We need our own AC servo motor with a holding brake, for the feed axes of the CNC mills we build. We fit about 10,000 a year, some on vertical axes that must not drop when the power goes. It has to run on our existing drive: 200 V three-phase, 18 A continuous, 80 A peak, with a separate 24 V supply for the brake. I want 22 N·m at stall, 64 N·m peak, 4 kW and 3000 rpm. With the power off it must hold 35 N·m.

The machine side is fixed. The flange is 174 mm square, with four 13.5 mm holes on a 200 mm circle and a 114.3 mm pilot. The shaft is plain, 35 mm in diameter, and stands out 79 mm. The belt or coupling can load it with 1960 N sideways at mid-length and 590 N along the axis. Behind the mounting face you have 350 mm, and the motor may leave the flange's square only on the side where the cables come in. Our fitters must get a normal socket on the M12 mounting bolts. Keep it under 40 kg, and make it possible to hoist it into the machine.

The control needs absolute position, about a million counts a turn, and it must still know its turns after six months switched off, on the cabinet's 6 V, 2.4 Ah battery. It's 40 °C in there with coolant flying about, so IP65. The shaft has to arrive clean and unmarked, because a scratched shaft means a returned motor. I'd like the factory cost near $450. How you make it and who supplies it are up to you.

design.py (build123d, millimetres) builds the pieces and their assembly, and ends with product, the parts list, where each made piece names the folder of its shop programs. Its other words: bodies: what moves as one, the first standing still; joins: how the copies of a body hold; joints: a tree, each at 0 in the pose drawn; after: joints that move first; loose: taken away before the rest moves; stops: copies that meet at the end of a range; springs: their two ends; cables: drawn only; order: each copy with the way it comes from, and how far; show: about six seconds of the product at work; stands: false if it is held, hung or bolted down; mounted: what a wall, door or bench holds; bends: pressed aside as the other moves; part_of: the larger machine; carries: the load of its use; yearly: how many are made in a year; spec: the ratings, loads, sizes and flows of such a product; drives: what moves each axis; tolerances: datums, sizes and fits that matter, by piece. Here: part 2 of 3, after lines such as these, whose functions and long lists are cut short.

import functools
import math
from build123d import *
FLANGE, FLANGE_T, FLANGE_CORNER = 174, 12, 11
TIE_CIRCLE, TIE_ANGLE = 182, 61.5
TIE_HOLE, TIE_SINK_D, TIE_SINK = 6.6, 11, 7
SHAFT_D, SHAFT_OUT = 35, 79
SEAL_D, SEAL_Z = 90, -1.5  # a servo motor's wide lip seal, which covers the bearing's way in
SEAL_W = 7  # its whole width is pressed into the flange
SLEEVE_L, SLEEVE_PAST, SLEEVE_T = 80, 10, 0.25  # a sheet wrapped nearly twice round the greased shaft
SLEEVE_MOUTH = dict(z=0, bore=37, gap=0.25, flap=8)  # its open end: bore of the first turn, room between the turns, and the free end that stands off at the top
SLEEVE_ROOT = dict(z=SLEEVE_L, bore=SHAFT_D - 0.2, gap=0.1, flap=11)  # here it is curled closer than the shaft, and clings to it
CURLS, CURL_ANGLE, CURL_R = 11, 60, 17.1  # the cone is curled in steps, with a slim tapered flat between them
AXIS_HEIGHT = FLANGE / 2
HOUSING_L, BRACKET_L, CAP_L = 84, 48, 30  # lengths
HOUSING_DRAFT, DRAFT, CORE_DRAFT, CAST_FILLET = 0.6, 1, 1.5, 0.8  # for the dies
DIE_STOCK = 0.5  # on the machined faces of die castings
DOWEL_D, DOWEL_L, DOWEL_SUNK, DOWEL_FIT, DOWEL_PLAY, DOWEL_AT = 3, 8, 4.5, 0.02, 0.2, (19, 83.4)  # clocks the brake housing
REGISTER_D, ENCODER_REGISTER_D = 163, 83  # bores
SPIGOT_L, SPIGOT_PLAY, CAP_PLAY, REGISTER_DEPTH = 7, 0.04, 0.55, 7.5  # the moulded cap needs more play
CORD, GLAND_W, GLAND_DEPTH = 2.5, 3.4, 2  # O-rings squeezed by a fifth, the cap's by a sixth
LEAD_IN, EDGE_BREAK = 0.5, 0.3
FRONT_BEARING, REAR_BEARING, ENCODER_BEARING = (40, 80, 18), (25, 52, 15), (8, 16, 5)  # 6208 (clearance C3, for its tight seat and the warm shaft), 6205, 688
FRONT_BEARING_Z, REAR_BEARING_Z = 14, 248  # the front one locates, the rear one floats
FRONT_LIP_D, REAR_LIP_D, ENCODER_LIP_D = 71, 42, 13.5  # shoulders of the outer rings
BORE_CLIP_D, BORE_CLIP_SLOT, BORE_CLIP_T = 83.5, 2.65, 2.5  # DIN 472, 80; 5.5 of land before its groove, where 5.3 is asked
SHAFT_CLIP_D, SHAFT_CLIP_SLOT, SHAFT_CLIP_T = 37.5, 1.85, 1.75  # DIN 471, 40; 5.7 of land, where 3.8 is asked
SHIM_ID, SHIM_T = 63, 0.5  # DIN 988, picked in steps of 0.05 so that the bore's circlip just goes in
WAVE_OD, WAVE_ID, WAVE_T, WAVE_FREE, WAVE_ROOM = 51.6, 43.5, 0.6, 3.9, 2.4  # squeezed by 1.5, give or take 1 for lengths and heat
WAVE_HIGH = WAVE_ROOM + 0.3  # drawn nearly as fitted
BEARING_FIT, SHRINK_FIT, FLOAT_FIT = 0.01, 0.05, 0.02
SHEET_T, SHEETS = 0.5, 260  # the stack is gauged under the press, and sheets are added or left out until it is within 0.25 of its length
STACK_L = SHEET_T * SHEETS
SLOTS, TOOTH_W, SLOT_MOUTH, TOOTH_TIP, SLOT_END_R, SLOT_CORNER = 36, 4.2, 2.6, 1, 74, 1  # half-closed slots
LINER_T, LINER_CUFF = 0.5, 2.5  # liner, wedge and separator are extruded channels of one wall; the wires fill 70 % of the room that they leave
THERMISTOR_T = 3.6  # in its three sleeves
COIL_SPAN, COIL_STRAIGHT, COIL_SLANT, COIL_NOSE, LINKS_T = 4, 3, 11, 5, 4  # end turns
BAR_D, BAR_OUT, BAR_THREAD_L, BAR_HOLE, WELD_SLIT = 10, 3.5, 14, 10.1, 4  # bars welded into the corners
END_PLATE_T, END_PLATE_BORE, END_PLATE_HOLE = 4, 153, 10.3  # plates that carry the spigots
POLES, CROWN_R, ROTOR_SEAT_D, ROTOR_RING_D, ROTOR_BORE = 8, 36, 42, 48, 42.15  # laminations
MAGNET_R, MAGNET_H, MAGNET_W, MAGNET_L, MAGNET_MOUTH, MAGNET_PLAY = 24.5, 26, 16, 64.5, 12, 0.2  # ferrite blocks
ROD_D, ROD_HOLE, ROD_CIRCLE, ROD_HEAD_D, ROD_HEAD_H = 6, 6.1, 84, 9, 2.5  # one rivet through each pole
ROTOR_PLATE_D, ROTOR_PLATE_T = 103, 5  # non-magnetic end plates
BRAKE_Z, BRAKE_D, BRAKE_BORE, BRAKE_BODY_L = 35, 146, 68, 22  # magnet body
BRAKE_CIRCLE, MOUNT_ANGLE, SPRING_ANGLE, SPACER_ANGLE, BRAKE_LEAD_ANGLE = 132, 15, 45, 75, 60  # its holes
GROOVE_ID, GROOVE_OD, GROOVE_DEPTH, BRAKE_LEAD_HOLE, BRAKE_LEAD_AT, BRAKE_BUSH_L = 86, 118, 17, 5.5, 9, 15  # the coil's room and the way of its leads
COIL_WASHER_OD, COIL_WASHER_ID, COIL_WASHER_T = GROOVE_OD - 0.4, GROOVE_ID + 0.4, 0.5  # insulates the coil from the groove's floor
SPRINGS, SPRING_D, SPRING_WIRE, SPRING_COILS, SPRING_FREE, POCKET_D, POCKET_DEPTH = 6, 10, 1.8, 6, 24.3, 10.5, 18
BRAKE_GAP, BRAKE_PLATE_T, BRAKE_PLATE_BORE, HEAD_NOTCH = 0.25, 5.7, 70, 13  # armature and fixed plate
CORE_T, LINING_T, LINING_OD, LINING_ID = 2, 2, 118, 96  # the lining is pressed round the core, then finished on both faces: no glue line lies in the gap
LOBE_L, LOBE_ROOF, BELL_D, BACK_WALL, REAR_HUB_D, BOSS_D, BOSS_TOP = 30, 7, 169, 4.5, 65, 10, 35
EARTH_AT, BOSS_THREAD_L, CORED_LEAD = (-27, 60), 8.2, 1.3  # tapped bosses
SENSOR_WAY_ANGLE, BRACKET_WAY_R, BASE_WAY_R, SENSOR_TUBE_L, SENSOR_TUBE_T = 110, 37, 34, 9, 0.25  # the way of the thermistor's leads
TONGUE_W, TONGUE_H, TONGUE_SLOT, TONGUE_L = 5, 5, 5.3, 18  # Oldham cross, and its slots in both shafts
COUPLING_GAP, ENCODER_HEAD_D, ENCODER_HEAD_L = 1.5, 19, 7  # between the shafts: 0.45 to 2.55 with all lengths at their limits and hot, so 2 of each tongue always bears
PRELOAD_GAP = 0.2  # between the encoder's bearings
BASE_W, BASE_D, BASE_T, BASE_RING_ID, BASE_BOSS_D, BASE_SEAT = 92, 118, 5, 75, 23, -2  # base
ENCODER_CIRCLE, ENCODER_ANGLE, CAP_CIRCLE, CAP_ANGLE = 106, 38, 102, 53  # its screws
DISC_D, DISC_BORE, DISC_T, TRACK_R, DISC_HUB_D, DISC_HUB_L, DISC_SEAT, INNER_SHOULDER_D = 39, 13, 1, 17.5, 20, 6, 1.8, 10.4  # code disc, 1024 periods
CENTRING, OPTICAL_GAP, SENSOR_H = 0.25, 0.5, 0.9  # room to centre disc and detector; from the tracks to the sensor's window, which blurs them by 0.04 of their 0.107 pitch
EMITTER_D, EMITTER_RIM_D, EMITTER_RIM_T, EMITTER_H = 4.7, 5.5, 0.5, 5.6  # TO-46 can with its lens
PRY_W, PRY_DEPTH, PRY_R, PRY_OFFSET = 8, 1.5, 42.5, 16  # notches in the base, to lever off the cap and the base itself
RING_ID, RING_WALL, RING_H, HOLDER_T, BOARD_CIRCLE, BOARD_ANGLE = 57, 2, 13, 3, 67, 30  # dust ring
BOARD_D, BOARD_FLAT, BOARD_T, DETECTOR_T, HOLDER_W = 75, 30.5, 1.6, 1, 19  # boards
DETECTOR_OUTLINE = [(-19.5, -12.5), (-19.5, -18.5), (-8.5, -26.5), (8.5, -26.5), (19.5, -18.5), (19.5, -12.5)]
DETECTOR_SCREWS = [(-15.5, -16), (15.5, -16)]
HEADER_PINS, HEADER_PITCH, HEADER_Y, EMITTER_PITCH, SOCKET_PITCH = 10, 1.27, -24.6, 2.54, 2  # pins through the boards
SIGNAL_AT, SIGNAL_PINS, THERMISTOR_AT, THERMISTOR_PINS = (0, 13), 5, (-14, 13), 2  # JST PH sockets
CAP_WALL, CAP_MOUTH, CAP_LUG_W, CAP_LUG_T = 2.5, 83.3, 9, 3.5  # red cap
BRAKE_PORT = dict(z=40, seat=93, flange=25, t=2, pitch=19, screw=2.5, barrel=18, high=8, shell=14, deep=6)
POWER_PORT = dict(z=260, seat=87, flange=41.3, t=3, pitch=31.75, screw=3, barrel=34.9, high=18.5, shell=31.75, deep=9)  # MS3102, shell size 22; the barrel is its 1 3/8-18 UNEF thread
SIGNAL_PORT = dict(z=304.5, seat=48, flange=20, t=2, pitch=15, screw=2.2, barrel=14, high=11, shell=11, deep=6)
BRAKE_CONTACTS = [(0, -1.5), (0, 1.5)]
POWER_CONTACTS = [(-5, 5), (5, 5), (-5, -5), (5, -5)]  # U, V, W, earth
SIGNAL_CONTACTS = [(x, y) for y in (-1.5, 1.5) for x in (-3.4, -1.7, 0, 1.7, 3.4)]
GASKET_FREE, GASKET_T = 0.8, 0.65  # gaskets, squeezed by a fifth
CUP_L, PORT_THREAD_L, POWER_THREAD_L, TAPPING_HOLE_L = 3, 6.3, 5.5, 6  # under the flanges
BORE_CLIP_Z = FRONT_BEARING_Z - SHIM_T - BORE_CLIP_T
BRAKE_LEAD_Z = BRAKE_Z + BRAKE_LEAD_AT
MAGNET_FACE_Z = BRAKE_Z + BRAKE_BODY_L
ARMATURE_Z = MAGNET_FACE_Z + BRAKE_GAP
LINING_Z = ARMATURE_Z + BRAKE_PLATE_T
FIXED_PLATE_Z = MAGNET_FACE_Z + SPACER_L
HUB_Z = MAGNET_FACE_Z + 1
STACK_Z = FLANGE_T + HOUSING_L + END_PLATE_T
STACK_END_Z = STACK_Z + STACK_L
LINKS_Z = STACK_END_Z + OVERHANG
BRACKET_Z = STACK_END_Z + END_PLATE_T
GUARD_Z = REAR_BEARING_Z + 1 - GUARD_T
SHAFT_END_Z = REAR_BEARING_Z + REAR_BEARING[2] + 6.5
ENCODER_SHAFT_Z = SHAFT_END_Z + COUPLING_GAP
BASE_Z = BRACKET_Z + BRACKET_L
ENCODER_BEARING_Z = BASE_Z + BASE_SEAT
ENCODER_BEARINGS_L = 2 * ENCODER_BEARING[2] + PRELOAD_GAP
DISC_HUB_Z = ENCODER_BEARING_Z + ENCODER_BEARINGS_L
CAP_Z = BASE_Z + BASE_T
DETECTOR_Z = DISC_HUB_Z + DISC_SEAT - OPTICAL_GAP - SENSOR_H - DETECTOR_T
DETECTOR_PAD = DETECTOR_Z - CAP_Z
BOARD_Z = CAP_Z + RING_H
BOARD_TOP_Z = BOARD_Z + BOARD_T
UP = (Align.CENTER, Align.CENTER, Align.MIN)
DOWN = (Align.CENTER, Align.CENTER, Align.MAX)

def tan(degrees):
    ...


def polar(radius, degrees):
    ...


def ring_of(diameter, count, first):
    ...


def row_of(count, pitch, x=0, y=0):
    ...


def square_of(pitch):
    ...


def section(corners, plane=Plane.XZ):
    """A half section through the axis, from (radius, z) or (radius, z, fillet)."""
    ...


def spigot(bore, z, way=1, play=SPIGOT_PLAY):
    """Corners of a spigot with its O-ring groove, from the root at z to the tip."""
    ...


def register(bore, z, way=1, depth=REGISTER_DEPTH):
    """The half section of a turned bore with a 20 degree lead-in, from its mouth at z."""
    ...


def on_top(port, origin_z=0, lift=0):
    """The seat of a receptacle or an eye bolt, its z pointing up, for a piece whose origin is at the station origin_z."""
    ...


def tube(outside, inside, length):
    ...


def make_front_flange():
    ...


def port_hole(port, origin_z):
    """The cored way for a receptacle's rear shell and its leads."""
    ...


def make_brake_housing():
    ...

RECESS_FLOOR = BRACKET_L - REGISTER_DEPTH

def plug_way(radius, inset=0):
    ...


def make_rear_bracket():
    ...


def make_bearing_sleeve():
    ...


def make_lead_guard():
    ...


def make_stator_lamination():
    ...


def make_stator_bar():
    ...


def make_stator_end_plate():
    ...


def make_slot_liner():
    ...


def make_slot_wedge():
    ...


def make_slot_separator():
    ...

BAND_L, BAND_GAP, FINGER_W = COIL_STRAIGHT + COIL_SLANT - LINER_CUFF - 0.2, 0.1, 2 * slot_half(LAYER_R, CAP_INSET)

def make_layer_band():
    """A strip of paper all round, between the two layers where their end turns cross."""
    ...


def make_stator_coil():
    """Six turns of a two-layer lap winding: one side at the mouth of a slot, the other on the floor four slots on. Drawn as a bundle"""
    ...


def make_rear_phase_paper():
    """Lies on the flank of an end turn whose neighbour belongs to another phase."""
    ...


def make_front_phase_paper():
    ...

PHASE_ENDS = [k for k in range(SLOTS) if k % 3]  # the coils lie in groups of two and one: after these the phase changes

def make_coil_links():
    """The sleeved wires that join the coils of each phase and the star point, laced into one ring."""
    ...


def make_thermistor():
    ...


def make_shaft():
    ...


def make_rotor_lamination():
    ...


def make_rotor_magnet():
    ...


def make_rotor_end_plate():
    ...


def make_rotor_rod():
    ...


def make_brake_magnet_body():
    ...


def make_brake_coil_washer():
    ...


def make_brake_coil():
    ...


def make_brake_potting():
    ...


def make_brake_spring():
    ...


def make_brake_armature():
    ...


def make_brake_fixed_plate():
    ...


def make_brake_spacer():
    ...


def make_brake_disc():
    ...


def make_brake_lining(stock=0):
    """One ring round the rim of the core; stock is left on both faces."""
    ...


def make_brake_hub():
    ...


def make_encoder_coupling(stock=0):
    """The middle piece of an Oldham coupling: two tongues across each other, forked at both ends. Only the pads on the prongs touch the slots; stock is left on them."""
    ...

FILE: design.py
ENCODER_SHOULDER, JOURNAL_D = ENCODER_BEARING_Z - ENCODER_SHAFT_Z, ENCODER_BEARING[0] - FLOAT_FIT
ENCODER_SHAFT_L = DISC_HUB_Z + DISC_HUB_L - ENCODER_SHAFT_Z
ENCODER_SHAFT = [(ENCODER_HEAD_D / 2 - 0.3, 0), (ENCODER_HEAD_D / 2, 0.3), (ENCODER_HEAD_D / 2, ENCODER_HEAD_L), (INNER_SHOULDER_D / 2, ENCODER_HEAD_L), (INNER_SHOULDER_D / 2, ENCODER_SHOULDER),
                 (JOURNAL_D / 2, ENCODER_SHOULDER), (JOURNAL_D / 2, ENCODER_SHAFT_L - LEAD_IN), (JOURNAL_D / 2 - LEAD_IN, ENCODER_SHAFT_L)]


def make_encoder_shaft():
    with BuildPart() as shaft:
        revolve(section([(0, 0), *ENCODER_SHAFT, (0, ENCODER_SHAFT_L)]))
        Box(TONGUE_W, 2 * ENCODER_HEAD_D, TONGUE_SLOT, align=UP, mode=Mode.SUBTRACT)
    return shaft.part


DISC_HUB_BORE = ENCODER_BEARING[0]
DISC_HUB = [(INNER_SHOULDER_D / 2, 0), (INNER_SHOULDER_D / 2, 0.6), (DISC_HUB_D / 2, 0.6), (DISC_HUB_D / 2, DISC_SEAT), (DISC_BORE / 2 - CENTRING, DISC_SEAT),
            (DISC_BORE / 2 - CENTRING, DISC_HUB_L - 0.3), (DISC_BORE / 2 - CENTRING - 0.3, DISC_HUB_L)]


def make_disc_hub():
    with BuildPart() as hub:
        revolve(section([(DISC_HUB_BORE / 2, 0), *DISC_HUB, (DISC_HUB_BORE / 2, DISC_HUB_L)]))
    return hub.part


def make_code_disc():
    return tube(DISC_D, DISC_BORE, DISC_T)


BASE_BOSS_FRONT, BASE_BOSS_END = BASE_SEAT - 1.5, BASE_SEAT + ENCODER_BEARINGS_L
BASE_SPIGOTS = spigot(ENCODER_REGISTER_D, 0, -1), spigot(ENCODER_REGISTER_D, BASE_T, 1, CAP_PLAY)


@functools.cache
def pry_notches(z, way, y):
    """Two notches in the base's edges, sunk from its face at z."""
    with BuildPart() as notches:
        with BuildSketch(Plane.XY.offset(z + way * PRY_DEPTH)):
            with Locations(*[(side * (PRY_R + 5), side * y) for side in (-1, 1)]):
                RectangleRounded(10, PRY_W, 1)
        extrude(amount=-way * (PRY_DEPTH + DIE_STOCK), taper=-5)
    return notches.part


@functools.cache
def encoder_base_casting():
    s, ring, boss, outside = DIE_STOCK, BASE_RING_ID / 2, BASE_BOSS_D / 2, ENCODER_REGISTER_D / 2 + 0.4
    with BuildPart() as casting:
        with BuildSketch(Plane.XY.offset(-s)) as outline:
            Rectangle(BASE_W, BASE_W)
            Circle(BASE_D / 2, mode=Mode.INTERSECT)
            fillet(outline.vertices(), 3)
        extrude(amount=BASE_T + 2 * s, taper=2)
        Cylinder(outside, 4 * BASE_T, mode=Mode.SUBTRACT)
        revolve(section([(ENCODER_LIP_D / 2 - 0.4, BASE_BOSS_FRONT - s), (boss - 0.2, BASE_BOSS_FRONT - s), (boss, 0, 1), (ring, 0, 1), (ring + 0.5, -SPIGOT_L - s), (outside, -SPIGOT_L - s),
                         (outside + 0.3, -s), (outside + 0.3, BASE_T + s), (outside, BASE_T + SPIGOT_L + s), (ring + 0.5, BASE_T + SPIGOT_L + s), (ring, BASE_T, 0.5),
                         (boss, BASE_T, 1), (boss - 0.2, BASE_BOSS_END + s), (ENCODER_LIP_D / 2 + 0.3, BASE_BOSS_END + s)]))
        with Locations((0, 0, BASE_T)), Locations(*DETECTOR_SCREWS):
            Cone(3, 2.8, DETECTOR_PAD + s, align=UP)
        add([pry_notches(0, 1, PRY_OFFSET), pry_notches(BASE_T, -1, 0)], mode=Mode.SUBTRACT)
    return casting.part


def make_encoder_base():
    with BuildPart() as base:
        add(encoder_base_casting())
        (front, back), clear = BASE_SPIGOTS, BASE_BOSS_D / 2 + 1
        revolve(section([(ENCODER_LIP_D / 2, BASE_BOSS_FRONT), (clear, BASE_BOSS_FRONT), (clear, -SPIGOT_L), *front[::-1], (BASE_D, 0), (BASE_D, BASE_T), *back,
                         (clear, BASE_T + SPIGOT_L), (clear, BASE_BOSS_END), (ENCODER_LIP_D / 2, BASE_BOSS_END)]), mode=Mode.INTERSECT)
        revolve(register(ENCODER_BEARING[1] + FLOAT_FIT, BASE_BOSS_END, -1, ENCODER_BEARINGS_L), mode=Mode.SUBTRACT)
        with Locations((0, 0, BASE_T + DETECTOR_PAD)), Locations(*DETECTOR_SCREWS):
            Cylinder(3, 2 * DIE_STOCK, align=UP, mode=Mode.SUBTRACT)
        for diameter, places in ((4.5, ring_of(ENCODER_CIRCLE, 4, ENCODER_ANGLE)), (3, ring_of(CAP_CIRCLE, 4, CAP_ANGLE)), (3, ring_of(BOARD_CIRCLE, 3, BOARD_ANGLE)),
                                 (2, DETECTOR_SCREWS)):  # the 3 and 2 mm holes are tapped through
            with Locations(*places):
                Hole(diameter / 2)
        extrude(plug_way(BASE_WAY_R), amount=BASE_T + 1, both=True, mode=Mode.SUBTRACT)
    return base.part


def make_dust_ring():
    """Closes the room round the code disc, carries the board and holds the emitter over the tracks."""
    inner, outer, lean = RING_ID / 2, RING_ID / 2 + RING_WALL, RING_H * tan(DRAFT)
    with BuildPart() as ring:
        revolve(section([(inner, 0), (outer, 0), (outer - lean, RING_H), (inner - lean, RING_H)]))
        with PolarLocations(BOARD_CIRCLE / 2, 3, BOARD_ANGLE):
            Cone(3.4, 3.4 - lean, RING_H, align=UP)
        with BuildSketch():
            with PolarLocations(outer + 0.4, 3, BOARD_ANGLE):
                Rectangle(3, 3)
        extrude(amount=RING_H, taper=DRAFT)
        with PolarLocations(BOARD_CIRCLE / 2, 3, BOARD_ANGLE):
            Cone(1.6, 1.6 + lean, RING_H, align=UP, mode=Mode.SUBTRACT)
        with BuildSketch(Plane.XY.offset(RING_H - HOLDER_T)):
            with Locations((0, -(TRACK_R + inner) / 2 + 1.5)):
                RectangleRounded(HOLDER_W, inner - TRACK_R + 6, 3)
            Circle(inner + 0.8, mode=Mode.INTERSECT)
            with Locations((0, HEADER_Y)):
                RectangleRounded(HEADER_PINS * HEADER_PITCH + 1.5, 2.4, 0.8, mode=Mode.SUBTRACT)  # the header's pins pass here
        extrude(amount=HOLDER_T)
        with Locations((0, -TRACK_R, RING_H)):
            CounterBoreHole(EMITTER_D / 2 + 0.05, EMITTER_RIM_D / 2 + 0.1, EMITTER_RIM_T, HOLDER_T)
    return ring.part


def make_detector_board():
    with BuildPart() as board:
        extrude(section(DETECTOR_OUTLINE, Plane.XY), amount=DETECTOR_T, dir=(0, 0, 1))
        for diameter, places in ((2 + 2 * CENTRING, DETECTOR_SCREWS), (0.65, row_of(HEADER_PINS, HEADER_PITCH, y=HEADER_Y))):
            with Locations(*places):
                Hole(diameter / 2)
    return board.part


def make_encoder_board():
    with BuildPart() as board:
        Cylinder(BOARD_D / 2, BOARD_T, align=UP)
        split(bisect_by=Plane.XZ.offset(-BOARD_FLAT), keep=Keep.TOP)  # the flat lets the leads pass
        for diameter, places in ((3.2, ring_of(BOARD_CIRCLE, 3, BOARD_ANGLE)), (0.65, row_of(HEADER_PINS, HEADER_PITCH, y=HEADER_Y)), (0.9, row_of(2, EMITTER_PITCH, y=-TRACK_R)),
                                 (0.75, row_of(SIGNAL_PINS, SOCKET_PITCH, *SIGNAL_AT) + row_of(THERMISTOR_PINS, SOCKET_PITCH, *THERMISTOR_AT))):
            with Locations(*places):
                Hole(diameter / 2)
    return board.part


def cap_room():
    inner, ceiling = CAP_MOUTH / 2, CAP_L - CAP_WALL
    with BuildPart() as room:
        revolve(section([(0, 0), (inner + 0.4, 0), (inner - 0.02, 1.1), (inner - ceiling * tan(DRAFT), ceiling, 1), (0, ceiling)]))
    return room.part


def make_encoder_cap():
    outer = CAP_MOUTH / 2 + CAP_WALL
    with BuildPart() as cap:
        revolve(section([(0, 0), (outer, 0), (outer - CAP_L * tan(DRAFT), CAP_L, 3.5), (0, CAP_L)]))
        with BuildSketch():
            with PolarLocations(CAP_CIRCLE / 2 - 5, 4, CAP_ANGLE):
                SlotCenterToCenter(10, CAP_LUG_W)
        extrude(amount=CAP_LUG_T, taper=2)
        fillet([e for e in cap.edges(Select.NEW) if e.center().Z > 1], CAST_FILLET)
        with BuildSketch(on_top(SIGNAL_PORT, CAP_Z)) as seat:  # a collar for the gasket, and four bosses
            Circle(SIGNAL_PORT["shell"] / 2 + 3.5)
            with Locations(*square_of(SIGNAL_PORT["pitch"])):
                Circle(2.5)
            fillet(seat.vertices(), 0.8)
        extrude(amount=-8, taper=-DRAFT)
        add(cap_room(), mode=Mode.SUBTRACT)
        with PolarLocations(CAP_CIRCLE / 2, 4, CAP_ANGLE):
            Cylinder(1.7, CAP_LUG_T, align=UP, mode=Mode.SUBTRACT)
        add(port_hole(SIGNAL_PORT, CAP_Z), mode=Mode.SUBTRACT)
        with Locations(on_top(SIGNAL_PORT, CAP_Z)), Locations(*square_of(SIGNAL_PORT["pitch"])):
            Cylinder(0.88, TAPPING_HOLE_L, align=DOWN, mode=Mode.SUBTRACT)  # for tapping screws
    return cap.part


def wrap_side(end, k):
    """The flat before curl k, at that end of the sleeve: how far its inner face lies from the axis, and at which angle. The last is the flap, on top."""
    return end["bore"] / 2 + (SLEEVE_T + end["gap"]) * k * CURL_ANGLE / 360, 90 - (CURLS - k) * CURL_ANGLE


def curl_radius(k):
    return CURL_R + wrap_side(SLEEVE_ROOT, k)[0] - wrap_side(SLEEVE_ROOT, 0)[0]


def wrap_corners(end, out):
    """The spiral from its inner edge to the flap's tip, that far outside the sheet's inner face: corners where the flats would meet, each with its curl's radius."""
    def along(k, reach):
        r, angle = wrap_side(end, k)
        return [a + b for a, b in zip(polar(r + out, angle), polar(reach, angle + 90))]
    cos, sin = polar(1, CURL_ANGLE)
    meets = [(wrap_side(end, k + 1)[0] + out - (wrap_side(end, k)[0] + out) * cos) / sin for k in range(CURLS)]
    return [tuple(along(0, -SLEEVE_T)), *[(*along(k, reach), curl_radius(k) + out) for k, reach in enumerate(meets)], tuple(along(CURLS, end["flap"]))]


def wrap_section(end):
    with BuildSketch() as spiral:
        with BuildLine():
            faces = [wrap_corners(end, out) for out in (0, SLEEVE_T)]
            for corners in faces:
                FilletPolyline(*[c[:2] for c in corners], radius=[c[2] for c in corners[1:-1]])
            for k in (0, -1):
                Line(faces[0][k], faces[1][k])
        make_face()
    return Pos(0, 0, end["z"]) * spiral.sketch


def make_shipping_sleeve():
    with BuildPart() as sleeve:
        loft([wrap_section(SLEEVE_MOUTH), wrap_section(SLEEVE_ROOT)], ruled=True)
    return sleeve.part


# ---------------------------------------------------------------- bought parts
def race_d(bearing):
    return bearing[0] + 0.32 * (bearing[1] - bearing[0])


def ball_track(bearing, play=0):
    bore, outside, w = bearing
    with BuildPart() as track:
        with Locations((0, 0, w / 2)):
            Torus((bore + outside) / 4, 0.14 * (outside - bore) + play)
    return track.part


def make_inner_ring(bearing):
    with BuildPart() as ring:
        add(tube(race_d(bearing), bearing[0], bearing[2]))
        chamfer(ring.edges().filter_by(GeomType.CIRCLE).group_by(SortBy.RADIUS)[0], bearing[2] / 20)
        add(ball_track(bearing, 0.03), mode=Mode.SUBTRACT)
    return ring.part


def make_outer_ring(bearing):
    """The outer ring with the balls and both seals."""
    bore, outside, w = bearing
    r, seal, land, edge = outside / 2, race_d(bearing) / 2 + 0.1, outside / 2 - 0.13 * (outside - bore), w / 20
    with BuildPart() as ring:
        revolve(section([(seal, edge), (land, edge), (land, 0), (r - edge, 0), (r, edge), (r, w - edge), (r - edge, w), (land, w), (land, w - edge), (seal, w - edge)]))
        add(ball_track(bearing))
    return ring.part


def make_shaft_seal():
    r, rim, w = SHAFT_D / 2, SEAL_D / 2, SEAL_W
    face = [(r + 2.6, 0.9), (r + 5, 0.9), (r + 5.4, 0), (r + 6.8, 0), (r + 7.2, 0.5), (r + 15.2, 0.5), (r + 15.7, 0), (rim - 3.4, 0), (rim - 3, 0.4), (rim - 2.4, 0.4), (rim - 2, 0), (rim - 0.6, 0)]
    case = [(rim, 0.7), (rim, w - 0.7), (rim - 0.6, w), (rim - 2.2, w), (rim - 2.2, 2.4), (r + 2.4, 2.4)]
    lips = [(r + 2.1, 3.6), (r + 2.9, 4.4), (r + 2.5, 6.4), (r + 1.4, 6.4), (r, 4.8), (r + 1.3, 2), (r, 0.7), (r, 0.3), (r + 1.8, 0.3)]
    with BuildPart() as seal:
        revolve(section(face + case + lips))
    return seal.part


def make_o_ring(bore):
    with BuildPart() as ring:
        Torus(bore / 2 - GLAND_DEPTH + CORD / 2, CORD / 2)
    return ring.part


def make_dowel():
    with BuildPart() as pin:
        Cylinder(DOWEL_D / 2, DOWEL_L, align=UP)
        chamfer(pin.edges().filter_by(GeomType.CIRCLE), 0.3)
    return pin.part


def make_lead_bush(hole, length):
    return tube(hole - 0.1, hole - 1, length)


def make_sensor_lead_bush():
    with BuildPart() as bush:
        extrude(plug_way(0, 0.03), amount=SENSOR_TUBE_L)
        extrude(plug_way(0, 0.03 + SENSOR_TUBE_T), amount=SENSOR_TUBE_L, mode=Mode.SUBTRACT)
    return bush.part


def make_bearing_shim():
    return tube(FRONT_BEARING[1] - 0.1, SHIM_ID, SHIM_T)


def make_bore_circlip():
    outer, lug, back, hole, gap = BORE_CLIP_D / 2, 8.5, 7, 3, 10
    reach, across = outer - lug + hole, gap / 2 + hole
    turn = math.asin(across / reach)
    with BuildPart() as ring:
        with BuildSketch() as flat:
            Circle(outer + back)
            with Locations((0, -0.2 * back)):
                Circle(outer - 0.8 * back, mode=Mode.SUBTRACT)
            with Locations(Rot(0, 0, math.degrees(turn))), Locations((-gap / 4, -outer)):
                Rectangle(2 * hole + gap / 2, 2 * lug)
            mirror(about=Plane.YZ)
            Circle(outer, mode=Mode.INTERSECT)
            Rectangle(gap, 2 * outer, align=(Align.CENTER, Align.MAX), mode=Mode.SUBTRACT)
            fillet(flat.vertices(), 0.2 * back)
            with Locations(*[(side * across, -reach * math.cos(turn)) for side in (-1, 1)]):
                Circle(hole / 2, mode=Mode.SUBTRACT)
        extrude(amount=BORE_CLIP_T)
    return ring.part


def make_shaft_circlip():
    inner, lug, back, hole, wide, gap = SHAFT_CLIP_D / 2, 6, 4.4, 2.5, 5, 5.6
    across = (gap + wide) / 2
    with BuildPart() as ring:
        with BuildSketch() as flat:
            with Locations((0, 0.2 * back)):
                Circle(inner + 0.8 * back)
            with Locations((-across, -0.6 * inner), (across, -0.6 * inner)):
                Rectangle(wide, inner + lug, align=(Align.CENTER, Align.MAX))
            Circle(inner + lug, mode=Mode.INTERSECT)
            Circle(inner, mode=Mode.SUBTRACT)
            Rectangle(gap, inner + 2 * lug, align=(Align.CENTER, Align.MAX), mode=Mode.SUBTRACT)
            fillet(flat.vertices(), 0.15 * back)
            with Locations(*row_of(2, 2 * across, y=-math.sqrt((inner + lug - hole) ** 2 - across**2))):
                Circle(hole / 2, mode=Mode.SUBTRACT)
        extrude(amount=SHAFT_CLIP_T)
    return ring.part


def make_wave_washer():
    wave = (WAVE_HIGH - WAVE_T) / 2
    edges = [Edge.make_spline([(*polar(d / 2, a), wave + wave * math.cos(math.radians(3 * a))) for a in range(0, 360, 10)], periodic=True) for d in (WAVE_ID, WAVE_OD)]
    with BuildPart() as washer:
        extrude(Face.make_surface_from_curves(*edges), amount=WAVE_T, dir=(0, 0, 1))
    return washer.part


def make_cap_screw(d, length):
    head, key = {4: (7, 3), 6: (10, 5)}[d]
    with BuildPart() as screw:
        revolve(section([(0, -length), (0.4 * d, -length), (d / 2, 0.1 * d - length), (d / 2, 0), (head / 2, 0), (head / 2, 0.9 * d), (0.45 * head, d), (0, d)]))
        with BuildSketch(Plane.XY.offset(d)):
            RegularPolygon(key / 2, 6, major_radius=False)
        extrude(amount=-0.55 * d, mode=Mode.SUBTRACT)
    return screw.part


def make_button_screw(d, length):
    head, high, key = {6: (10.5, 3.3, 4)}[d]
    with BuildPart() as screw:
        revolve(section([(0, -length), (0.4 * d, -length), (d / 2, 0.1 * d - length), (d / 2, 0), (head / 2, 0), (head / 2, high, 0.8 * high), (0, high)]))
        with BuildSketch(Plane.XY.offset(high)):
            RegularPolygon(key / 2, 6, major_radius=False)
        extrude(amount=-0.35 * d, mode=Mode.SUBTRACT)
    return screw.part


def make_pan_screw(d, length, tapping=False):
    head, high = {2: (4, 1.6), 2.2: (4.2, 1.8), 2.5: (5, 2.1), 3: (5.6, 2.4), 4: (8, 3.1)}[d]
    tip = [(0.1 * d, -length), (d / 2, 0.8 * d - length)] if tapping else [(0.38 * d, -length), (d / 2, 0.12 * d - length)]
    with BuildPart() as screw:
        revolve(section([(0, -length), *tip, (d / 2, 0), (head / 2, 0), (head / 2, high, 0.5 * high), (0, high)]))
        with BuildSketch(Plane.XY.offset(high)):
            Rectangle(0.5 * head, 0.13 * head)
            Rectangle(0.13 * head, 0.5 * head)
        extrude(amount=-0.55 * high, mode=Mode.SUBTRACT)
    return screw.part


LOCK_WASHER = {4: (8, 0.5), 6: (11, 0.7)}  # DIN 6798 A: outside and thickness


def make_locking_screw(head, d, length):
    """A screw with its captive serrated washer, pressed flat. The teeth bite through paint and oxide; they are left off"""
    outside, thick = LOCK_WASHER[d]
    with BuildPart() as screw:
        Cylinder(outside / 2, thick, align=UP)
        with Locations((0, 0, thick)):
            add(head(d, length))
    return screw.part


def port_flange(port):
    with BuildSketch() as flange:
        RectangleRounded(port["flange"], port["flange"], port["screw"])
        with Locations(*square_of(port["pitch"])):
            Circle(port["screw"] / 2 + 0.2, mode=Mode.SUBTRACT)
    return flange.sketch


def make_receptacle(port, contacts, pin):
    """A box-mounting receptacle: square flange, keyed barrel with its pins, rear shell with the tails of its crimp contacts."""
    mouth, top, floor = port["barrel"] / 2 - 1.4, port["t"] + port["high"], port["t"] + 1
    with BuildPart() as receptacle:
        extrude(port_flange(port), amount=port["t"])
        revolve(section([(0, -port["deep"]), (port["shell"] / 2, -port["deep"]), (port["shell"] / 2, 0), (port["barrel"] / 2, 0), (port["barrel"] / 2, top - 0.6),
                         (port["barrel"] / 2 - 0.6, top), (mouth, top), (mouth, floor), (0, floor)]))
        with Locations((0, mouth, floor)):
            Box(pin + 0.5, 2, top - floor - 1, align=UP)  # the key
        with Locations(*contacts):
            Cylinder(pin / 2, top - 2.5, align=UP)
            Cylinder(0.75 * pin, port["deep"] + CUP_L, align=DOWN)
    return receptacle.part


def make_port_gasket(port):
    with BuildPart() as gasket:
        extrude(port_flange(port), amount=GASKET_FREE)
        Hole(port["shell"] / 2 + 0.3)
    return gasket.part


TERMINAL_T, TERMINAL_BARREL, TERMINAL_L = 1, 5.6, 13.7


def make_earth_terminal():
    with BuildPart() as terminal:
        with BuildSketch():
            Circle(4.75)
            Rectangle(8.1, 4.8, align=(Align.MIN, Align.CENTER))
            Circle(2.15, mode=Mode.SUBTRACT)
        extrude(amount=TERMINAL_T)
        with BuildSketch(Plane.YZ.offset(TERMINAL_L)):
            with Locations((0, TERMINAL_BARREL / 2)):
                Circle(TERMINAL_BARREL / 2)
                Circle(TERMINAL_BARREL / 2 - TERMINAL_T, mode=Mode.SUBTRACT)
        extrude(amount=-6.2)
    return terminal.part


def make_emitter():
    with BuildPart() as emitter:
        revolve(section([(0, 0), (EMITTER_RIM_D / 2, 0), (EMITTER_RIM_D / 2, EMITTER_RIM_T), (EMITTER_D / 2, EMITTER_RIM_T), (EMITTER_D / 2, EMITTER_H - 1.5), (0, EMITTER_H - 1.5)]))
        with Locations((0, 0, EMITTER_H - 2.1)):
            Sphere(2.1)  # the lens
        with Locations(*row_of(2, EMITTER_PITCH)):
            Cylinder(0.23, BOARD_T + 1, align=DOWN)
    return emitter.part


def make_board_header():
    with BuildPart() as header:
        Box(HEADER_PINS * HEADER_PITCH, 2.1, 2.5, align=UP)
        with Locations((0, 0, -DETECTOR_T - 0.5)), Locations(*row_of(HEADER_PINS, HEADER_PITCH)):
            Cylinder(0.25, BOARD_TOP_Z + 1.5 - DETECTOR_Z, align=UP)
    return header.part


SOCKET_H, PLUG_H = 6, 8


def plug_outline(pins):
    with BuildSketch() as outline:
        with Locations((0, -0.55)):
            Rectangle(pins * SOCKET_PITCH + 0.8, 3.4)
        with Locations((0, 1.4)):
            Rectangle(2, 0.6)  # the key
    return outline.sketch

def make_socket(pins):
    with BuildPart() as socket:
        with Locations((0, -0.55)):
            Box(pins * SOCKET_PITCH + 1.9, 4.5, SOCKET_H, align=UP)
        extrude(Pos(0, 0, 1.5) * plug_outline(pins), amount=SOCKET_H, mode=Mode.SUBTRACT)
        with Locations(*row_of(pins, SOCKET_PITCH)):
            Cylinder(0.3, BOARD_T + 1.5, align=DOWN)
    return socket.part


def make_plug(pins):
    with BuildPart() as plug:
        extrude(Pos(0, 0, 1.5) * plug_outline(pins), amount=PLUG_H - 1.5)
        with Locations((0, -0.55, PLUG_H)):
            Box(pins * SOCKET_PITCH + 1.8, 4.4, 1, align=DOWN)
    return plug.part


# ---------------------------------------------------------------- assembly
MOTOR = Plane((0, 0, AXIS_HEIGHT), x_dir=(-1, 0, 0), z_dir=(0, 1, 0))
THERMISTOR_ANGLE, THERMISTOR_R, EARTH_ANGLE = 215, 63, 335
BRAKE_BUSH_END = BRAKE_D / 2 + 0.5


def at(z, xy=(0, 0), turn=0, flip=False):
    """A place on the motor: station, offset from the axis, turn about it, and facing the front if flipped."""
    return MOTOR.location * Location((*xy, z), turn) * Rot(0, 180 * flip, 0)


def at_port(port, lift=0, xy=(0, 0)):
    return MOTOR.location * on_top(port, lift=lift).location * Pos(*xy)


def port_screws(port):
    return [at_port(port, GASKET_T + port["t"], xy) for xy in square_of(port["pitch"])]


if __name__ == "__main__":
    stator_sheet, rotor_sheet, bar, end_plate = make_stator_lamination(), make_rotor_lamination(), make_stator_bar(), make_stator_end_plate()
    liner, wedge, separator, coil = make_slot_liner(), make_slot_wedge(), make_slot_separator(), make_stator_coil()
    band, front_paper, rear_paper = make_layer_band(), make_front_phase_paper(), make_rear_phase_paper()
    magnet, rod, rotor_plate = make_rotor_magnet(), make_rotor_rod(), make_rotor_end_plate()
    spring, spacer, plate_screw = make_brake_spring(), make_brake_spacer(), make_button_screw(6, 35)
    body_ring, encoder_ring, sensor_bush = make_o_ring(REGISTER_D), make_o_ring(ENCODER_REGISTER_D), make_sensor_lead_bush()
    small_inner, small_outer = make_inner_ring(ENCODER_BEARING), make_outer_ring(ENCODER_BEARING)
    front_screw, rear_screw, brake_screw, encoder_screw = make_cap_screw(6, 100), make_locking_screw(make_cap_screw, 6, 40), make_cap_screw(6, 35), make_cap_screw(4, 12)
    m3_short, m3_long, m2_5, m2, tapping = make_pan_screw(3, 8), make_pan_screw(3, 20), make_pan_screw(2.5, 8), make_pan_screw(2, 6), make_pan_screw(2.2, 8, True)
    slots, poles = [k * 360 / SLOTS for k in range(SLOTS)], [k * 360 / POLES for k in range(POLES)]
    ties, spacers = ring_of(TIE_CIRCLE, 4, TIE_ANGLE), ring_of(BRAKE_CIRCLE, 3, SPACER_ANGLE)
    middle, gland = STACK_Z + STACK_L / 2, SPIGOT_L / 2
    assembly = Compound(children=[
        at(0) * make_front_flange(),  # Front flange-1
        at(FLANGE_T) * make_brake_housing(),  # Brake housing-1
        at(FLANGE_T - DOWEL_SUNK, DOWEL_AT) * make_dowel(),  # Housing dowel-1
        at(BRACKET_Z) * make_rear_bracket(),  # Rear bracket-1
        *[at(TIE_SINK, xy, flip=True) * front_screw for xy in ties],  # Front screw
        *[at(BRACKET_Z + LOBE_L, xy) * rear_screw for xy in ties],  # Rear screw
        *[at(z) * body_ring for z in (FLANGE_T + gland, STACK_Z - END_PLATE_T - gland, BRACKET_Z + gland)],  # Body O-ring
        *[at(STACK_Z + k * SHEET_T) * stator_sheet for k in range(SHEETS)],  # Stator lamination
        *[at(STACK_Z - BAR_OUT, xy) * bar for xy in ties],  # Stator bar
        *[place * end_plate for place in (at(STACK_Z, flip=True), at(STACK_END_Z))],  # Stator end plate
        *[at(STACK_Z - LINER_CUFF, turn=a) * liner for a in slots],  # Slot liner
        *[at(STACK_Z - LINER_CUFF, turn=a) * wedge for a in slots],  # Slot wedge
        *[at(STACK_Z - LINER_CUFF, turn=a) * separator for a in slots],  # Slot separator
        *[place * band for place in (at(STACK_Z - LINER_CUFF - BAND_GAP, flip=True), at(STACK_END_Z + LINER_CUFF + BAND_GAP))],  # Layer band
        *[at(STACK_Z - COIL_STRAIGHT, turn=slots[k]) * front_paper for k in PHASE_ENDS],  # Front phase paper
        *[at(STACK_END_Z + COIL_STRAIGHT, turn=slots[k]) * rear_paper for k in PHASE_ENDS],  # Rear phase paper
        *[at(middle, turn=a) * coil for a in slots],  # Stator coil
        at(LINKS_Z) * make_coil_links(),  # Coil links-1
        at(LINKS_Z + LINKS_T, polar(THERMISTOR_R, THERMISTOR_ANGLE), THERMISTOR_ANGLE) * make_thermistor(),  # Thermistor-1
        at(BRACKET_Z + RECESS_FLOOR - SENSOR_TUBE_L, polar(BRACKET_WAY_R, SENSOR_WAY_ANGLE)) * sensor_bush,  # Sensor lead bush-1
        at(BASE_Z + (BASE_T - SENSOR_TUBE_L) / 2, polar(BASE_WAY_R, SENSOR_WAY_ANGLE)) * sensor_bush,  # Sensor lead bush-2
        at(0) * make_shaft(),  # Shaft-1
        *[at(STACK_Z + k * SHEET_T) * rotor_sheet for k in range(SHEETS)],  # Rotor lamination
        *[at(middle + side * STACK_L / 4, polar(MAGNET_R, a), a) * magnet for side in (-1, 1) for a in poles],  # Rotor magnet
        *[at(z) * rotor_plate for z in (STACK_Z - ROTOR_PLATE_T, STACK_END_Z)],  # Rotor end plate
        *[at(STACK_Z - ROTOR_PLATE_T, xy) * rod for xy in ring_of(ROD_CIRCLE, POLES, 180 / POLES)],  # Rotor rod
        at(FRONT_BEARING_Z) * make_inner_ring(FRONT_BEARING),  # Front bearing inner ring-1
        at(FRONT_BEARING_Z) * make_outer_ring(FRONT_BEARING),  # Front bearing outer ring-1
        at(FRONT_BEARING_Z - SHIM_T) * make_bearing_shim(),  # Bearing shim-1
        at(BORE_CLIP_Z) * make_bore_circlip(),  # Bore circlip-1
        at(FRONT_BEARING_Z - SHAFT_CLIP_T) * make_shaft_circlip(),  # Shaft circlip-1
        at(SEAL_Z) * make_shaft_seal(),  # Shaft seal-1
        at(GUARD_Z) * make_bearing_sleeve(),  # Bearing sleeve-1
        at(GUARD_Z) * make_lead_guard(),  # Lead guard-1
        at(REAR_BEARING_Z) * make_inner_ring(REAR_BEARING),  # Rear bearing inner ring-1
        at(REAR_BEARING_Z) * make_outer_ring(REAR_BEARING),  # Rear bearing outer ring-1
        at(REAR_BEARING_Z + REAR_BEARING[2]) * make_wave_washer(),  # Wave washer-1
        at(BRAKE_Z) * make_brake_magnet_body(),  # Brake magnet body-1
        at(MAGNET_FACE_Z - GROOVE_DEPTH) * make_brake_coil_washer(),  # Brake coil washer-1
        at(MAGNET_FACE_Z - GROOVE_DEPTH + COIL_WASHER_T) * make_brake_coil(),  # Brake coil-1
        at(MAGNET_FACE_Z - GROOVE_DEPTH) * make_brake_potting(),  # Brake potting-1
        at(BRAKE_LEAD_Z, polar(BRAKE_BUSH_END - BRAKE_BUSH_L, BRAKE_LEAD_ANGLE), BRAKE_LEAD_ANGLE) * Rot(0, 90, 0) * make_lead_bush(BRAKE_LEAD_HOLE, BRAKE_BUSH_L),  # Brake lead bush-1
        *[at(MAGNET_FACE_Z - POCKET_DEPTH, xy) * spring for xy in ring_of(BRAKE_CIRCLE, SPRINGS, SPRING_ANGLE)],  # Brake spring
        at(ARMATURE_Z) * make_brake_armature(),  # Brake armature-1
        at(LINING_Z + LINING_T) * make_brake_disc(),  # Brake disc-1
        at(LINING_Z) * make_brake_lining(),  # Brake lining-1
        at(FIXED_PLATE_Z) * make_brake_fixed_plate(),  # Brake fixed plate-1
        *[at(MAGNET_FACE_Z, xy) * spacer for xy in spacers],  # Brake spacer
        *[at(FIXED_PLATE_Z + BRAKE_PLATE_T, xy) * plate_screw for xy in spacers],  # Brake plate screw
        *[at(MAGNET_FACE_Z, xy) * brake_screw for xy in ring_of(BRAKE_CIRCLE, 3, MOUNT_ANGLE)],  # Brake mounting screw
        at(HUB_Z) * make_brake_hub(),  # Brake hub-1
        at(SHAFT_END_Z + COUPLING_GAP / 2) * make_encoder_coupling(),  # Encoder coupling-1
        at(BASE_Z) * make_encoder_base(),  # Encoder base-1
        *[at(z) * encoder_ring for z in (BASE_Z - gland, CAP_Z + gland)],  # Encoder O-ring
        *[at(CAP_Z, xy) * encoder_screw for xy in ring_of(ENCODER_CIRCLE, 4, ENCODER_ANGLE)],  # Encoder screw
        at(ENCODER_SHAFT_Z) * make_encoder_shaft(),  # Encoder shaft-1
        *[at(ENCODER_BEARING_Z + k * (ENCODER_BEARING[2] + PRELOAD_GAP)) * small_inner for k in range(2)],  # Encoder bearing inner ring
        *[at(ENCODER_BEARING_Z + k * (ENCODER_BEARING[2] + PRELOAD_GAP)) * small_outer for k in range(2)],  # Encoder bearing outer ring
        at(DISC_HUB_Z) * make_disc_hub(),  # Disc hub-1
        at(DISC_HUB_Z + DISC_SEAT) * make_code_disc(),  # Code disc-1
        at(DETECTOR_Z) * make_detector_board(),  # Detector board-1
        *[at(DETECTOR_Z + DETECTOR_T, xy) * m2 for xy in DETECTOR_SCREWS],  # Detector screw
        at(DETECTOR_Z + DETECTOR_T, (0, HEADER_Y)) * make_board_header(),  # Board header-1
        at(CAP_Z) * make_dust_ring(),  # Dust ring-1
        at(BOARD_Z, (0, -TRACK_R), flip=True) * make_emitter(),  # Emitter-1
        at(BOARD_Z) * make_encoder_board(),  # Encoder board-1
        *[at(BOARD_TOP_Z, xy) * m3_long for xy in ring_of(BOARD_CIRCLE, 3, BOARD_ANGLE)],  # Board screw
        at(BOARD_TOP_Z, SIGNAL_AT) * make_socket(SIGNAL_PINS),  # Signal socket-1
        at(BOARD_TOP_Z, SIGNAL_AT) * make_plug(SIGNAL_PINS),  # Signal plug-1
        at(BOARD_TOP_Z, THERMISTOR_AT) * make_socket(THERMISTOR_PINS),  # Thermistor socket-1
        at(BOARD_TOP_Z, THERMISTOR_AT) * make_plug(THERMISTOR_PINS),  # Thermistor plug-1
        at(CAP_Z) * make_encoder_cap(),  # Encoder cap-1
        *[at(CAP_Z + CAP_LUG_T, xy) * m3_short for xy in ring_of(CAP_CIRCLE, 4, CAP_ANGLE)],  # Cap screw
        at_port(BRAKE_PORT) * make_port_gasket(BRAKE_PORT),  # Brake receptacle gasket-1
        at_port(BRAKE_PORT, GASKET_T) * make_receptacle(BRAKE_PORT, BRAKE_CONTACTS, 1),  # Brake receptacle-1
        *[place * m2_5 for place in port_screws(BRAKE_PORT)],  # Brake receptacle screw
        at_port(POWER_PORT) * make_port_gasket(POWER_PORT),  # Power receptacle gasket-1
        at_port(POWER_PORT, GASKET_T) * make_receptacle(POWER_PORT, POWER_CONTACTS, 3.6),  # Power receptacle-1
        *[place * m3_short for place in port_screws(POWER_PORT)],  # Power receptacle screw
        at_port(SIGNAL_PORT) * make_port_gasket(SIGNAL_PORT),  # Encoder receptacle gasket-1
        at_port(SIGNAL_PORT, GASKET_T) * make_receptacle(SIGNAL_PORT, SIGNAL_CONTACTS, 0.8),  # Encoder receptacle-1
        *[place * tapping for place in port_screws(SIGNAL_PORT)],  # Encoder receptacle screw
        at(BRACKET_Z + BOSS_TOP, EARTH_AT, EARTH_ANGLE + 180, flip=True) * make_earth_terminal(),  # Earth terminal-1
        at(BRACKET_Z + BOSS_TOP - TERMINAL_T, EARTH_AT, flip=True) * make_locking_screw(make_pan_screw, 4, 8),  # Earth screw-1
        at(-SHAFT_OUT - SLEEVE_PAST) * make_shipping_sleeve(),  # Shipping sleeve-1
    ])


# ---------------------------------------------------------------- product
FORWARD, REARWARD, UPWARD = [0, -1, 0], [0, 1, 0], [0, 0, 1]
MILD, SHEET, DIE_CAST = "mild steel S235", "electrical steel M400-50A", "aluminium A380"
BLACK, ZINC, PHOSPHATED, AMBER = "#17181b paint", "zinc steel", "blackened steel", "#c98a2e plastic"


def copies(name, count, first=1):
    return [f"{name}-{k}" for k in range(first, count + 1)]


def spot(x, y, z):
    return [round(v, 3) for v in MOTOR.from_local_coords((x, y, z))]


def made(name, material, finish, **more):
    return {name: {"folder": name.lower().replace(" ", "_"), "material": material, "finish": finish, **more}}


def bought(name, sold_as, finish, material=None, grams=None, **more):
    return {name: {"bought": sold_as, "finish": finish, **({"material": material, "grams": grams} if material else {}), **more}}


def patched(name, screw, finish="blackened steel"):
    """A screw with a patch on its thread that locks it against shaking."""
    return bought(name, f"{screw} with locking patch", finish)


def put(names, way=None, travel=None, **more):
    return {"put": [names] if isinstance(names, str) else names, **({"from": way, "travel": travel} if way else {}), **more}


def group(name, *steps):
    return {"group": name, "steps": list(steps)}


def lead(d, colour, *way):
    """A wire through (x, y, z) of the motor, each with its heading."""
    return {"d": d, "finish": f"{colour} plastic", "through": [["frame", spot(*place), [round(v, 3) for v in (-h[0], h[2], h[1])]] for place, h in way]}


def cup(port, contact):
    return contact[0], port["seat"] + GASKET_T - port["deep"] - CUP_L, port["z"] - contact[1]


def round_about(centre, radius, angle, z, sense=1):
    """A place on a circle, with the heading along it."""
    x, y = polar(radius, angle)
    return (centre[0] + x, centre[1] + y, z), (*polar(sense, angle + 90), 0)


def round_the_axis(radius, angle, z, sense=1):
    return round_about((0, 0), radius, angle, z, sense)


# Each lead to a receptacle lies in a loop, long enough to latch or release its contact with the receptacle lifted out, or to lift the cap off for unplugging.
def phase_lead(colour, contact, z, centre, last):
    """Down past the bearing's hub and back up to the coil links, where it is laced; drawn for the right side and mirrored for the left."""
    (x, y, start), side = cup(POWER_PORT, contact), math.copysign(1, contact[0])
    way = [((abs(x), y, start), (0, -1, 0)), ((11, 48, z), (0.7, -0.7, 0)), round_about(centre, 13, 225, z), round_about(centre, 13, 300, z), round_about(centre, 13, last, LINKS_Z + LINKS_T + 1.6)]
    return lead(3.4, colour, *[((side * p[0], *p[1:]), (side * h[0], *h[1:])) for p, h in way])


def earth_lead(radius=10.5):
    """Out of its terminal, across under the port and round a loop: it reaches 50 above the receptacle's seat, further than the phases."""
    (x, y, z), (dx, dy), centre = cup(POWER_PORT, POWER_CONTACTS[3]), polar(TERMINAL_L, EARTH_ANGLE), (24, 54)
    level = BRACKET_Z + BOSS_TOP - TERMINAL_BARREL / 2
    return lead(3.4, "green", ((EARTH_AT[0] + dx, EARTH_AT[1] + dy, level), (*polar(1, EARTH_ANGLE), 0)), *[round_about(centre, radius, angle, level) for angle in (270, 360, 90)],
                ((x + 11, centre[1] + radius, z), (-1, 0, 0)), ((x, y, z), (0, 1, 0)))


def brake_lead(colour, contact):
    (x, y, z), out, run = cup(BRAKE_PORT, contact), (*polar(1, BRAKE_LEAD_ANGLE), 0), BRAKE_D / 2 + 5
    start, turn = BRAKE_LEAD_Z + contact[1] / 2, BRAKE_PORT["z"] - 6.5
    return lead(1.4, colour, *[((*polar(r, BRAKE_LEAD_ANGLE), start), out) for r in (GROOVE_OD / 2 - 0.8, BRAKE_BUSH_END)],
                round_the_axis(run, BRAKE_LEAD_ANGLE + 3.5, start), *[round_the_axis(run, angle, 2 * turn - z) for angle in (88, 108)],
                ((*polar(run, 108 + math.degrees((z - turn) / run)), turn), (0, 0, 1)), *[round_the_axis(run, angle, z, -1) for angle in (108, 94.5)], ((x, y, z), (0, 1, 0)))


def thermistor_lead(side):
    run, (px, py), top = (BRACKET_WAY_R + BASE_WAY_R) / 2, THERMISTOR_AT, BOARD_TOP_Z + PLUG_H
    (hx, hy), px, z = polar(run, SENSOR_WAY_ANGLE - side * 1.6), px + side * SOCKET_PITCH / 2, LINKS_Z + LINKS_T + THERMISTOR_T / 2
    return lead(1.3, "white", round_the_axis(THERMISTOR_R + side * 0.7, THERMISTOR_ANGLE - 8, z, -1), ((*polar(48, 198 - side), z), (1, 0.5, 0)),
                *[round_the_axis(run + side, angle, z, -1) for angle in (165, 124)],
                ((hx, hy, z + 9), (0, 0, 1)), ((hx, hy, top), (0, 0, 1)), ((hx, hy - 3.9, top + 3.9), (0, -1, 0)), ((px, py + 3.9, top + 3.9), (0, -1, 0)), ((px, py, top), (0, 0, -1)))


def signal_lead(colour, pin, contact):
    top, centre = BOARD_TOP_Z + PLUG_H, (12, pin[1] - 3.8)
    return lead(1, colour, ((*pin, top), (0, 0, 1)), *[round_about(centre, centre[0] - pin[0], angle, top + 3.8) for angle in (180, 270, 360)], (cup(SIGNAL_PORT, contact), (0, 1, 0)))


def locking_thread(d, pitch, length):
    return [{"male": True, "d": d, "pitch": pitch, "from": [0, 0, 0], "to": [0, 0, LOCK_WASHER[d][1] - length]}]


def thickness(radius, z, band):
    """Two finished faces, z apart."""
    return {"general": "ISO 2768-mK", "datums": [[radius, 0, 0]], "features": [{"at": [radius, 0, z], "place": band}]}


def levels(*faces):
    """Plane faces in the chain of lengths from the front bearing to the encoder, each (x, y, z), held to 0.05."""
    return [{"at": list(face), "place": 0.05} for face in faces]


def flanks(*faces):
    """Faces on which the coupling is sprung, held to 0.01."""
    return [{"at": list(face), "place": 0.01} for face in faces]


def seats(face_r, *rounds, more=()):
    """Round seats, each (diameter, z, band); the first and the face at z = 0 are the datums of the others."""
    features = [{"at": [d / 2, 0, z], "size": band, **({"position": 0.05} if k else {})} for k, (d, z, band) in enumerate(rounds)]
    return {"general": "ISO 2768-mK", "datums": [[face_r, 0, 0], features[0]["at"]], "features": [*features, *more]}


STATOR_SHEETS, ROTOR_SHEETS, BARS = copies("Stator lamination", SHEETS), copies("Rotor lamination", SHEETS), copies("Stator bar", 4)
LINERS, WEDGES, SEPARATORS, COILS = (copies(name, SLOTS) for name in ("Slot liner", "Slot wedge", "Slot separator", "Stator coil"))
FRONT_PAPERS, REAR_PAPERS = copies("Front phase paper", len(PHASE_ENDS)), copies("Rear phase paper", len(PHASE_ENDS))
MAGNETS, RODS = copies("Rotor magnet", 2 * POLES), copies("Rotor rod", POLES)
SLEEVE_TRAVEL = SLEEVE_L + 10

product = {
    "name": "AC servo motor with holding brake, 174 mm flange, 22 N m, 3000 rpm",
    "yearly": 10000,
    "part_of": "feed axis of a CNC machine", "stands": False, "mounted": ["Front flange-1"],
    "pieces": {
        **made("Front flange", "cast iron", "cast iron"),
        **made("Brake housing", DIE_CAST, BLACK), **made("Rear bracket", DIE_CAST, BLACK), **made("Stator end plate", DIE_CAST, BLACK),
        **made("Stator lamination", SHEET, BLACK), **made("Stator bar", MILD, BLACK),
        # The slot insulation is polyetherimide, which bears 170 C for good: the winding is class F
        **made("Slot liner", "PEI", AMBER), **made("Slot wedge", "PEI", AMBER), **made("Slot separator", "PEI", AMBER),
        **made("Bearing sleeve", "steel C45", "steel"), **made("Lead guard", "PET", "white plastic"),
        **made("Shaft", "steel C45", "bright steel"), **made("Rotor lamination", SHEET, "steel"),
        **made("Rotor end plate", "stainless steel 304", "stainless steel"), **made("Rotor rod", "stainless steel 304", "stainless steel", set=True),
        **made("Brake magnet body", MILD, ZINC), **made("Brake armature", MILD, PHOSPHATED), **made("Brake fixed plate", MILD, PHOSPHATED),
        **made("Brake spacer", "free-cutting steel 11SMnPb30", "steel"), **made("Brake spring", "spring steel", "steel"), **made("Brake coil washer", "PET", "white plastic"),
        **made("Brake disc", "stainless steel 430", "stainless steel"), **made("Brake lining", "bakelite", "#4a3b2c plastic"), **made("Brake hub", "steel C45", "steel"),
        **made("Encoder coupling", "PPS-GF40", "#3a3026 plastic", flexible=True), **made("Encoder base", DIE_CAST, "aluminium"),
        **made("Encoder shaft", "stainless steel 303", "stainless steel"), **made("Disc hub", "stainless steel 303", "stainless steel"),
        **made("Dust ring", "PBT-GF30", "black plastic"), **made("Encoder cap", "PBT-GF30", "#c8201c plastic"),
        **made("Detector board", "FR4", "green"), **made("Encoder board", "FR4", "green"),
        **made("Shipping sleeve", "PP", "#dfe3f2 plastic", flexible=True),
        **bought("Stator coil", "enamelled copper wire 1.0 mm, class F, 5 in hand, 6 turns", "copper", "copper", 84),
        **bought("Layer band", "aramid paper tape 0.25 x 14, class H, notched along one edge", "#d9c9a0 plastic", "aramid paper", 1.3),
        **bought("Front phase paper", "aramid paper 0.25, class H, cut to shape", "#d9c9a0 plastic", "aramid paper", 0.12, flexible=True),
        **bought("Rear phase paper", "aramid paper 0.25, class H, cut to shape", "#d9c9a0 plastic", "aramid paper", 0.12, flexible=True),
        **bought("Coil links", "enamelled copper wire 1.0 mm in glass sleeving, class F", "#c9a66b paint", "copper", 95),
        **bought("Brake coil", "enamelled copper wire 0.5 mm, 700 turns, coil 24 V 1.2 A, for a brake of 35 N m", "copper", "copper", 395),
        **bought("Brake potting", "epoxy potting resin, class F", "#2b2118 plastic", "epoxy resin", 19),
        # Bead and leads part the winding from the encoder's safe low voltage: three sleeves on the bead, sealed 6 along double-insulated leads
        **bought("Thermistor", "NTC thermistor 10 k for motor windings, 200 C, reinforced insulation to IEC 61800-5-1, tested at 4 kV", "white plastic", "epoxy", 0.6),
        **bought("Sensor lead bush", "polyester insulating tube 8.4 x 0.25 wall, class F, cut to 9 and pressed oval", "white plastic", "PET", 0.2),
        **bought("Brake lead bush", "polyester insulating tube 5.4 x 4.5, class F, cut to 15", "white plastic", "PET", 0.2), **bought("Housing dowel", "ISO2338 3x8", "bright steel"),
        **bought("Rotor magnet", "ferrite block magnet 64.5 x 26 x 16, Br 0.45 T, Hcj 360 kA/m, magnetised through its thickness", "#3b3b40 paint", "ferrite", 131),
        **bought("Front bearing inner ring", "ball bearing 6208-2RS C3, 40 x 80 x 18", "bright steel", "bearing steel 100Cr6", 105),
        **bought("Front bearing outer ring", "ball bearing 6208-2RS C3, 40 x 80 x 18", "bright steel", "bearing steel 100Cr6", 265),
        **bought("Rear bearing inner ring", "BEARING 6205", "bright steel"), **bought("Rear bearing outer ring", "BEARING 6205", "bright steel"),
        **bought("Encoder bearing inner ring", "BEARING 688", "bright steel"), **bought("Encoder bearing outer ring", "BEARING 688", "bright steel"),
        **bought("Bearing shim", "shim ring 63 x 80 x 0.5, steel, DIN 988", "bright steel", "steel", 7.4),
        **bought("Bore circlip", "bore circlip DIN 472 80 x 2.5, groove 83.5 x 2.65", "blackened steel", "spring steel", 24.4, flexible=True),
        **bought("Shaft circlip", "shaft circlip DIN 471 40 x 1.75, groove 37.5 x 1.85", "blackened steel", "spring steel", 6, flexible=True),
        **bought("Wave washer", f"wave spring washer for bearing 6205, 51.6 x 43.5 x 0.6, {WAVE_FREE} high, 100 N at {WAVE_ROOM}", "bright steel", "spring steel", 2.85, flexible=True),
        **bought("Shaft seal", "rotary shaft seal 35 x 90 x 7, type AS, nbr", "black rubber", "rubber NBR", 60),
        **bought("Body O-ring", "ORING 159x2.5", "black rubber"), **bought("Encoder O-ring", "ORING 79x2.5", "black rubber"),
        **bought("Code disc", "glass code disc 39 x 13 x 1, chrome nonius tracks of 1024, 1023 and 992 periods and a centring ring, for a 20 bit absolute encoder", "clear", "glass", 2.7),
        **bought("Emitter", "infrared point-source LED for encoders, TO-46 with collimating lens, beam 3.5 wide within 1.5 degrees, 850 nm, 20 mA", "clear", "glass", 0.3),
        **bought("Board header", "stacking pin header 1 x 10, pitch 1.27", "black plastic", "brass, gold plated", 0.3),
        **bought("Signal socket", "JST PH socket B5B-PH-K, 5 pins", "white plastic", "PA66", 0.4), **bought("Signal plug", "JST PH plug PHR-5", "white plastic", "PA66", 0.3),
        **bought("Thermistor socket", "JST PH socket B2B-PH-K, 2 pins", "white plastic", "PA66", 0.2), **bought("Thermistor plug", "JST PH plug PHR-2", "white plastic", "PA66", 0.1),
        **bought("Power receptacle", "box receptacle connector MS3102 22-22P, 4 crimp pins, removable, 500 V 46 A, IP67", BLACK, "aluminium", 62),
        **bought("Brake receptacle", "box receptacle connector, flange 25, 2 crimp pins, removable, 200 V 5 A, IP67", BLACK, "zinc", 16),
        **bought("Encoder receptacle", "box receptacle connector, flange 20, 10 crimp pins, removable, 200 V 3 A, IP67", BLACK, "zinc", 10),
        **bought("Power receptacle gasket", "flange gasket for shell size 22, nbr 0.8", "black rubber", "rubber NBR", 0.9),
        **bought("Brake receptacle gasket", "flange gasket 25 x 25, nbr 0.8", "black rubber", "rubber NBR", 0.4),
        **bought("Encoder receptacle gasket", "flange gasket 20 x 20, nbr 0.8", "black rubber", "rubber NBR", 0.3),
        **bought("Earth terminal", "crimp ring terminal M4, bare, 4-6 mm2", "tin", "copper, tinned", 1.5),
        # These two carry the earth: from its terminal to the bracket, and on to the bars, the stack and the flange
        **bought("Earth screw", "pan head screw M4 x 8, cross recess, with captive serrated lock washer", ZINC, "steel", 1.9, threads=locking_thread(4, 0.7, 8)),
        **bought("Rear screw", "socket cap screw M6 x 40, 12.9, with captive serrated lock washer", "blackened steel", "steel", 12, threads=locking_thread(6, 1, 40)),
        **patched("Front screw", "ISO4762 M6x100"), **patched("Brake plate screw", "ISO7380 M6x35"), **patched("Brake mounting screw", "ISO4762 M6x35"),
        **patched("Encoder screw", "ISO4762 M4x12"), **patched("Power receptacle screw", "ISO7045 M3x8"), **patched("Brake receptacle screw", "ISO7045 M2.5x8"),
        **patched("Cap screw", "ISO7045 M3x8", ZINC), **patched("Board screw", "ISO7045 M3x20", ZINC), **patched("Detector screw", "ISO7045 M2x6", ZINC),
        **bought("Encoder receptacle screw", "TAPPING 2.2x8", ZINC),
    },
    "bodies": {
        "frame": ["Front flange-1"],
        "rotor": ["Shaft-1", *ROTOR_SHEETS, *MAGNETS, *RODS, *copies("Rotor end plate", 2), "Brake hub-1", "Brake disc-1", "Brake lining-1", "Shaft circlip-1",
                  "Front bearing inner ring-1", "Rear bearing inner ring-1", "Encoder coupling-1", "Encoder shaft-1", *copies("Encoder bearing inner ring", 2), "Disc hub-1", "Code disc-1"],
        "armature": ["Brake armature-1"],
        "sleeve": ["Shipping sleeve-1"],
    },
    "joins": [
        *[[sheet, bar, "weld"] for sheet in STATOR_SHEETS for bar in BARS],  # one laser seam along each slit
        ["Stator end plate-1", STATOR_SHEETS[0], "glue"], ["Stator end plate-2", STATOR_SHEETS[-1], "glue"],  # bonded on a mandrel that centres their spigots on the bore
        # Glue, from here to the thermistor, is the impregnating varnish, given once the winding is laced: it seals the stack, and bonds each liner to every sheet, not to one
        *[[sheet, following, "glue"] for sheet, following in zip(STATOR_SHEETS, STATOR_SHEETS[1:])],
        *[[liner, STATOR_SHEETS[SHEETS // 2], "glue"] for liner in LINERS],
        *[[cap, liner, "glue"] for caps in (WEDGES, SEPARATORS) for cap, liner in zip(caps, LINERS)],
        *[[coil, LINERS[(k + COIL_SPAN) % SLOTS], "glue"] for k, coil in enumerate(COILS)],
        *[[band, SEPARATORS[0], "glue"] for band in copies("Layer band", 2)],
        *[[paper, COILS[k], "glue"] for papers in (FRONT_PAPERS, REAR_PAPERS) for paper, k in zip(papers, PHASE_ENDS)],
        ["Thermistor-1", "Coil links-1", "glue"],
        *[["Coil links-1", coil, "solder"] for coil in COILS],  # the links are three chains of twelve coils and a star point, insulated from each other
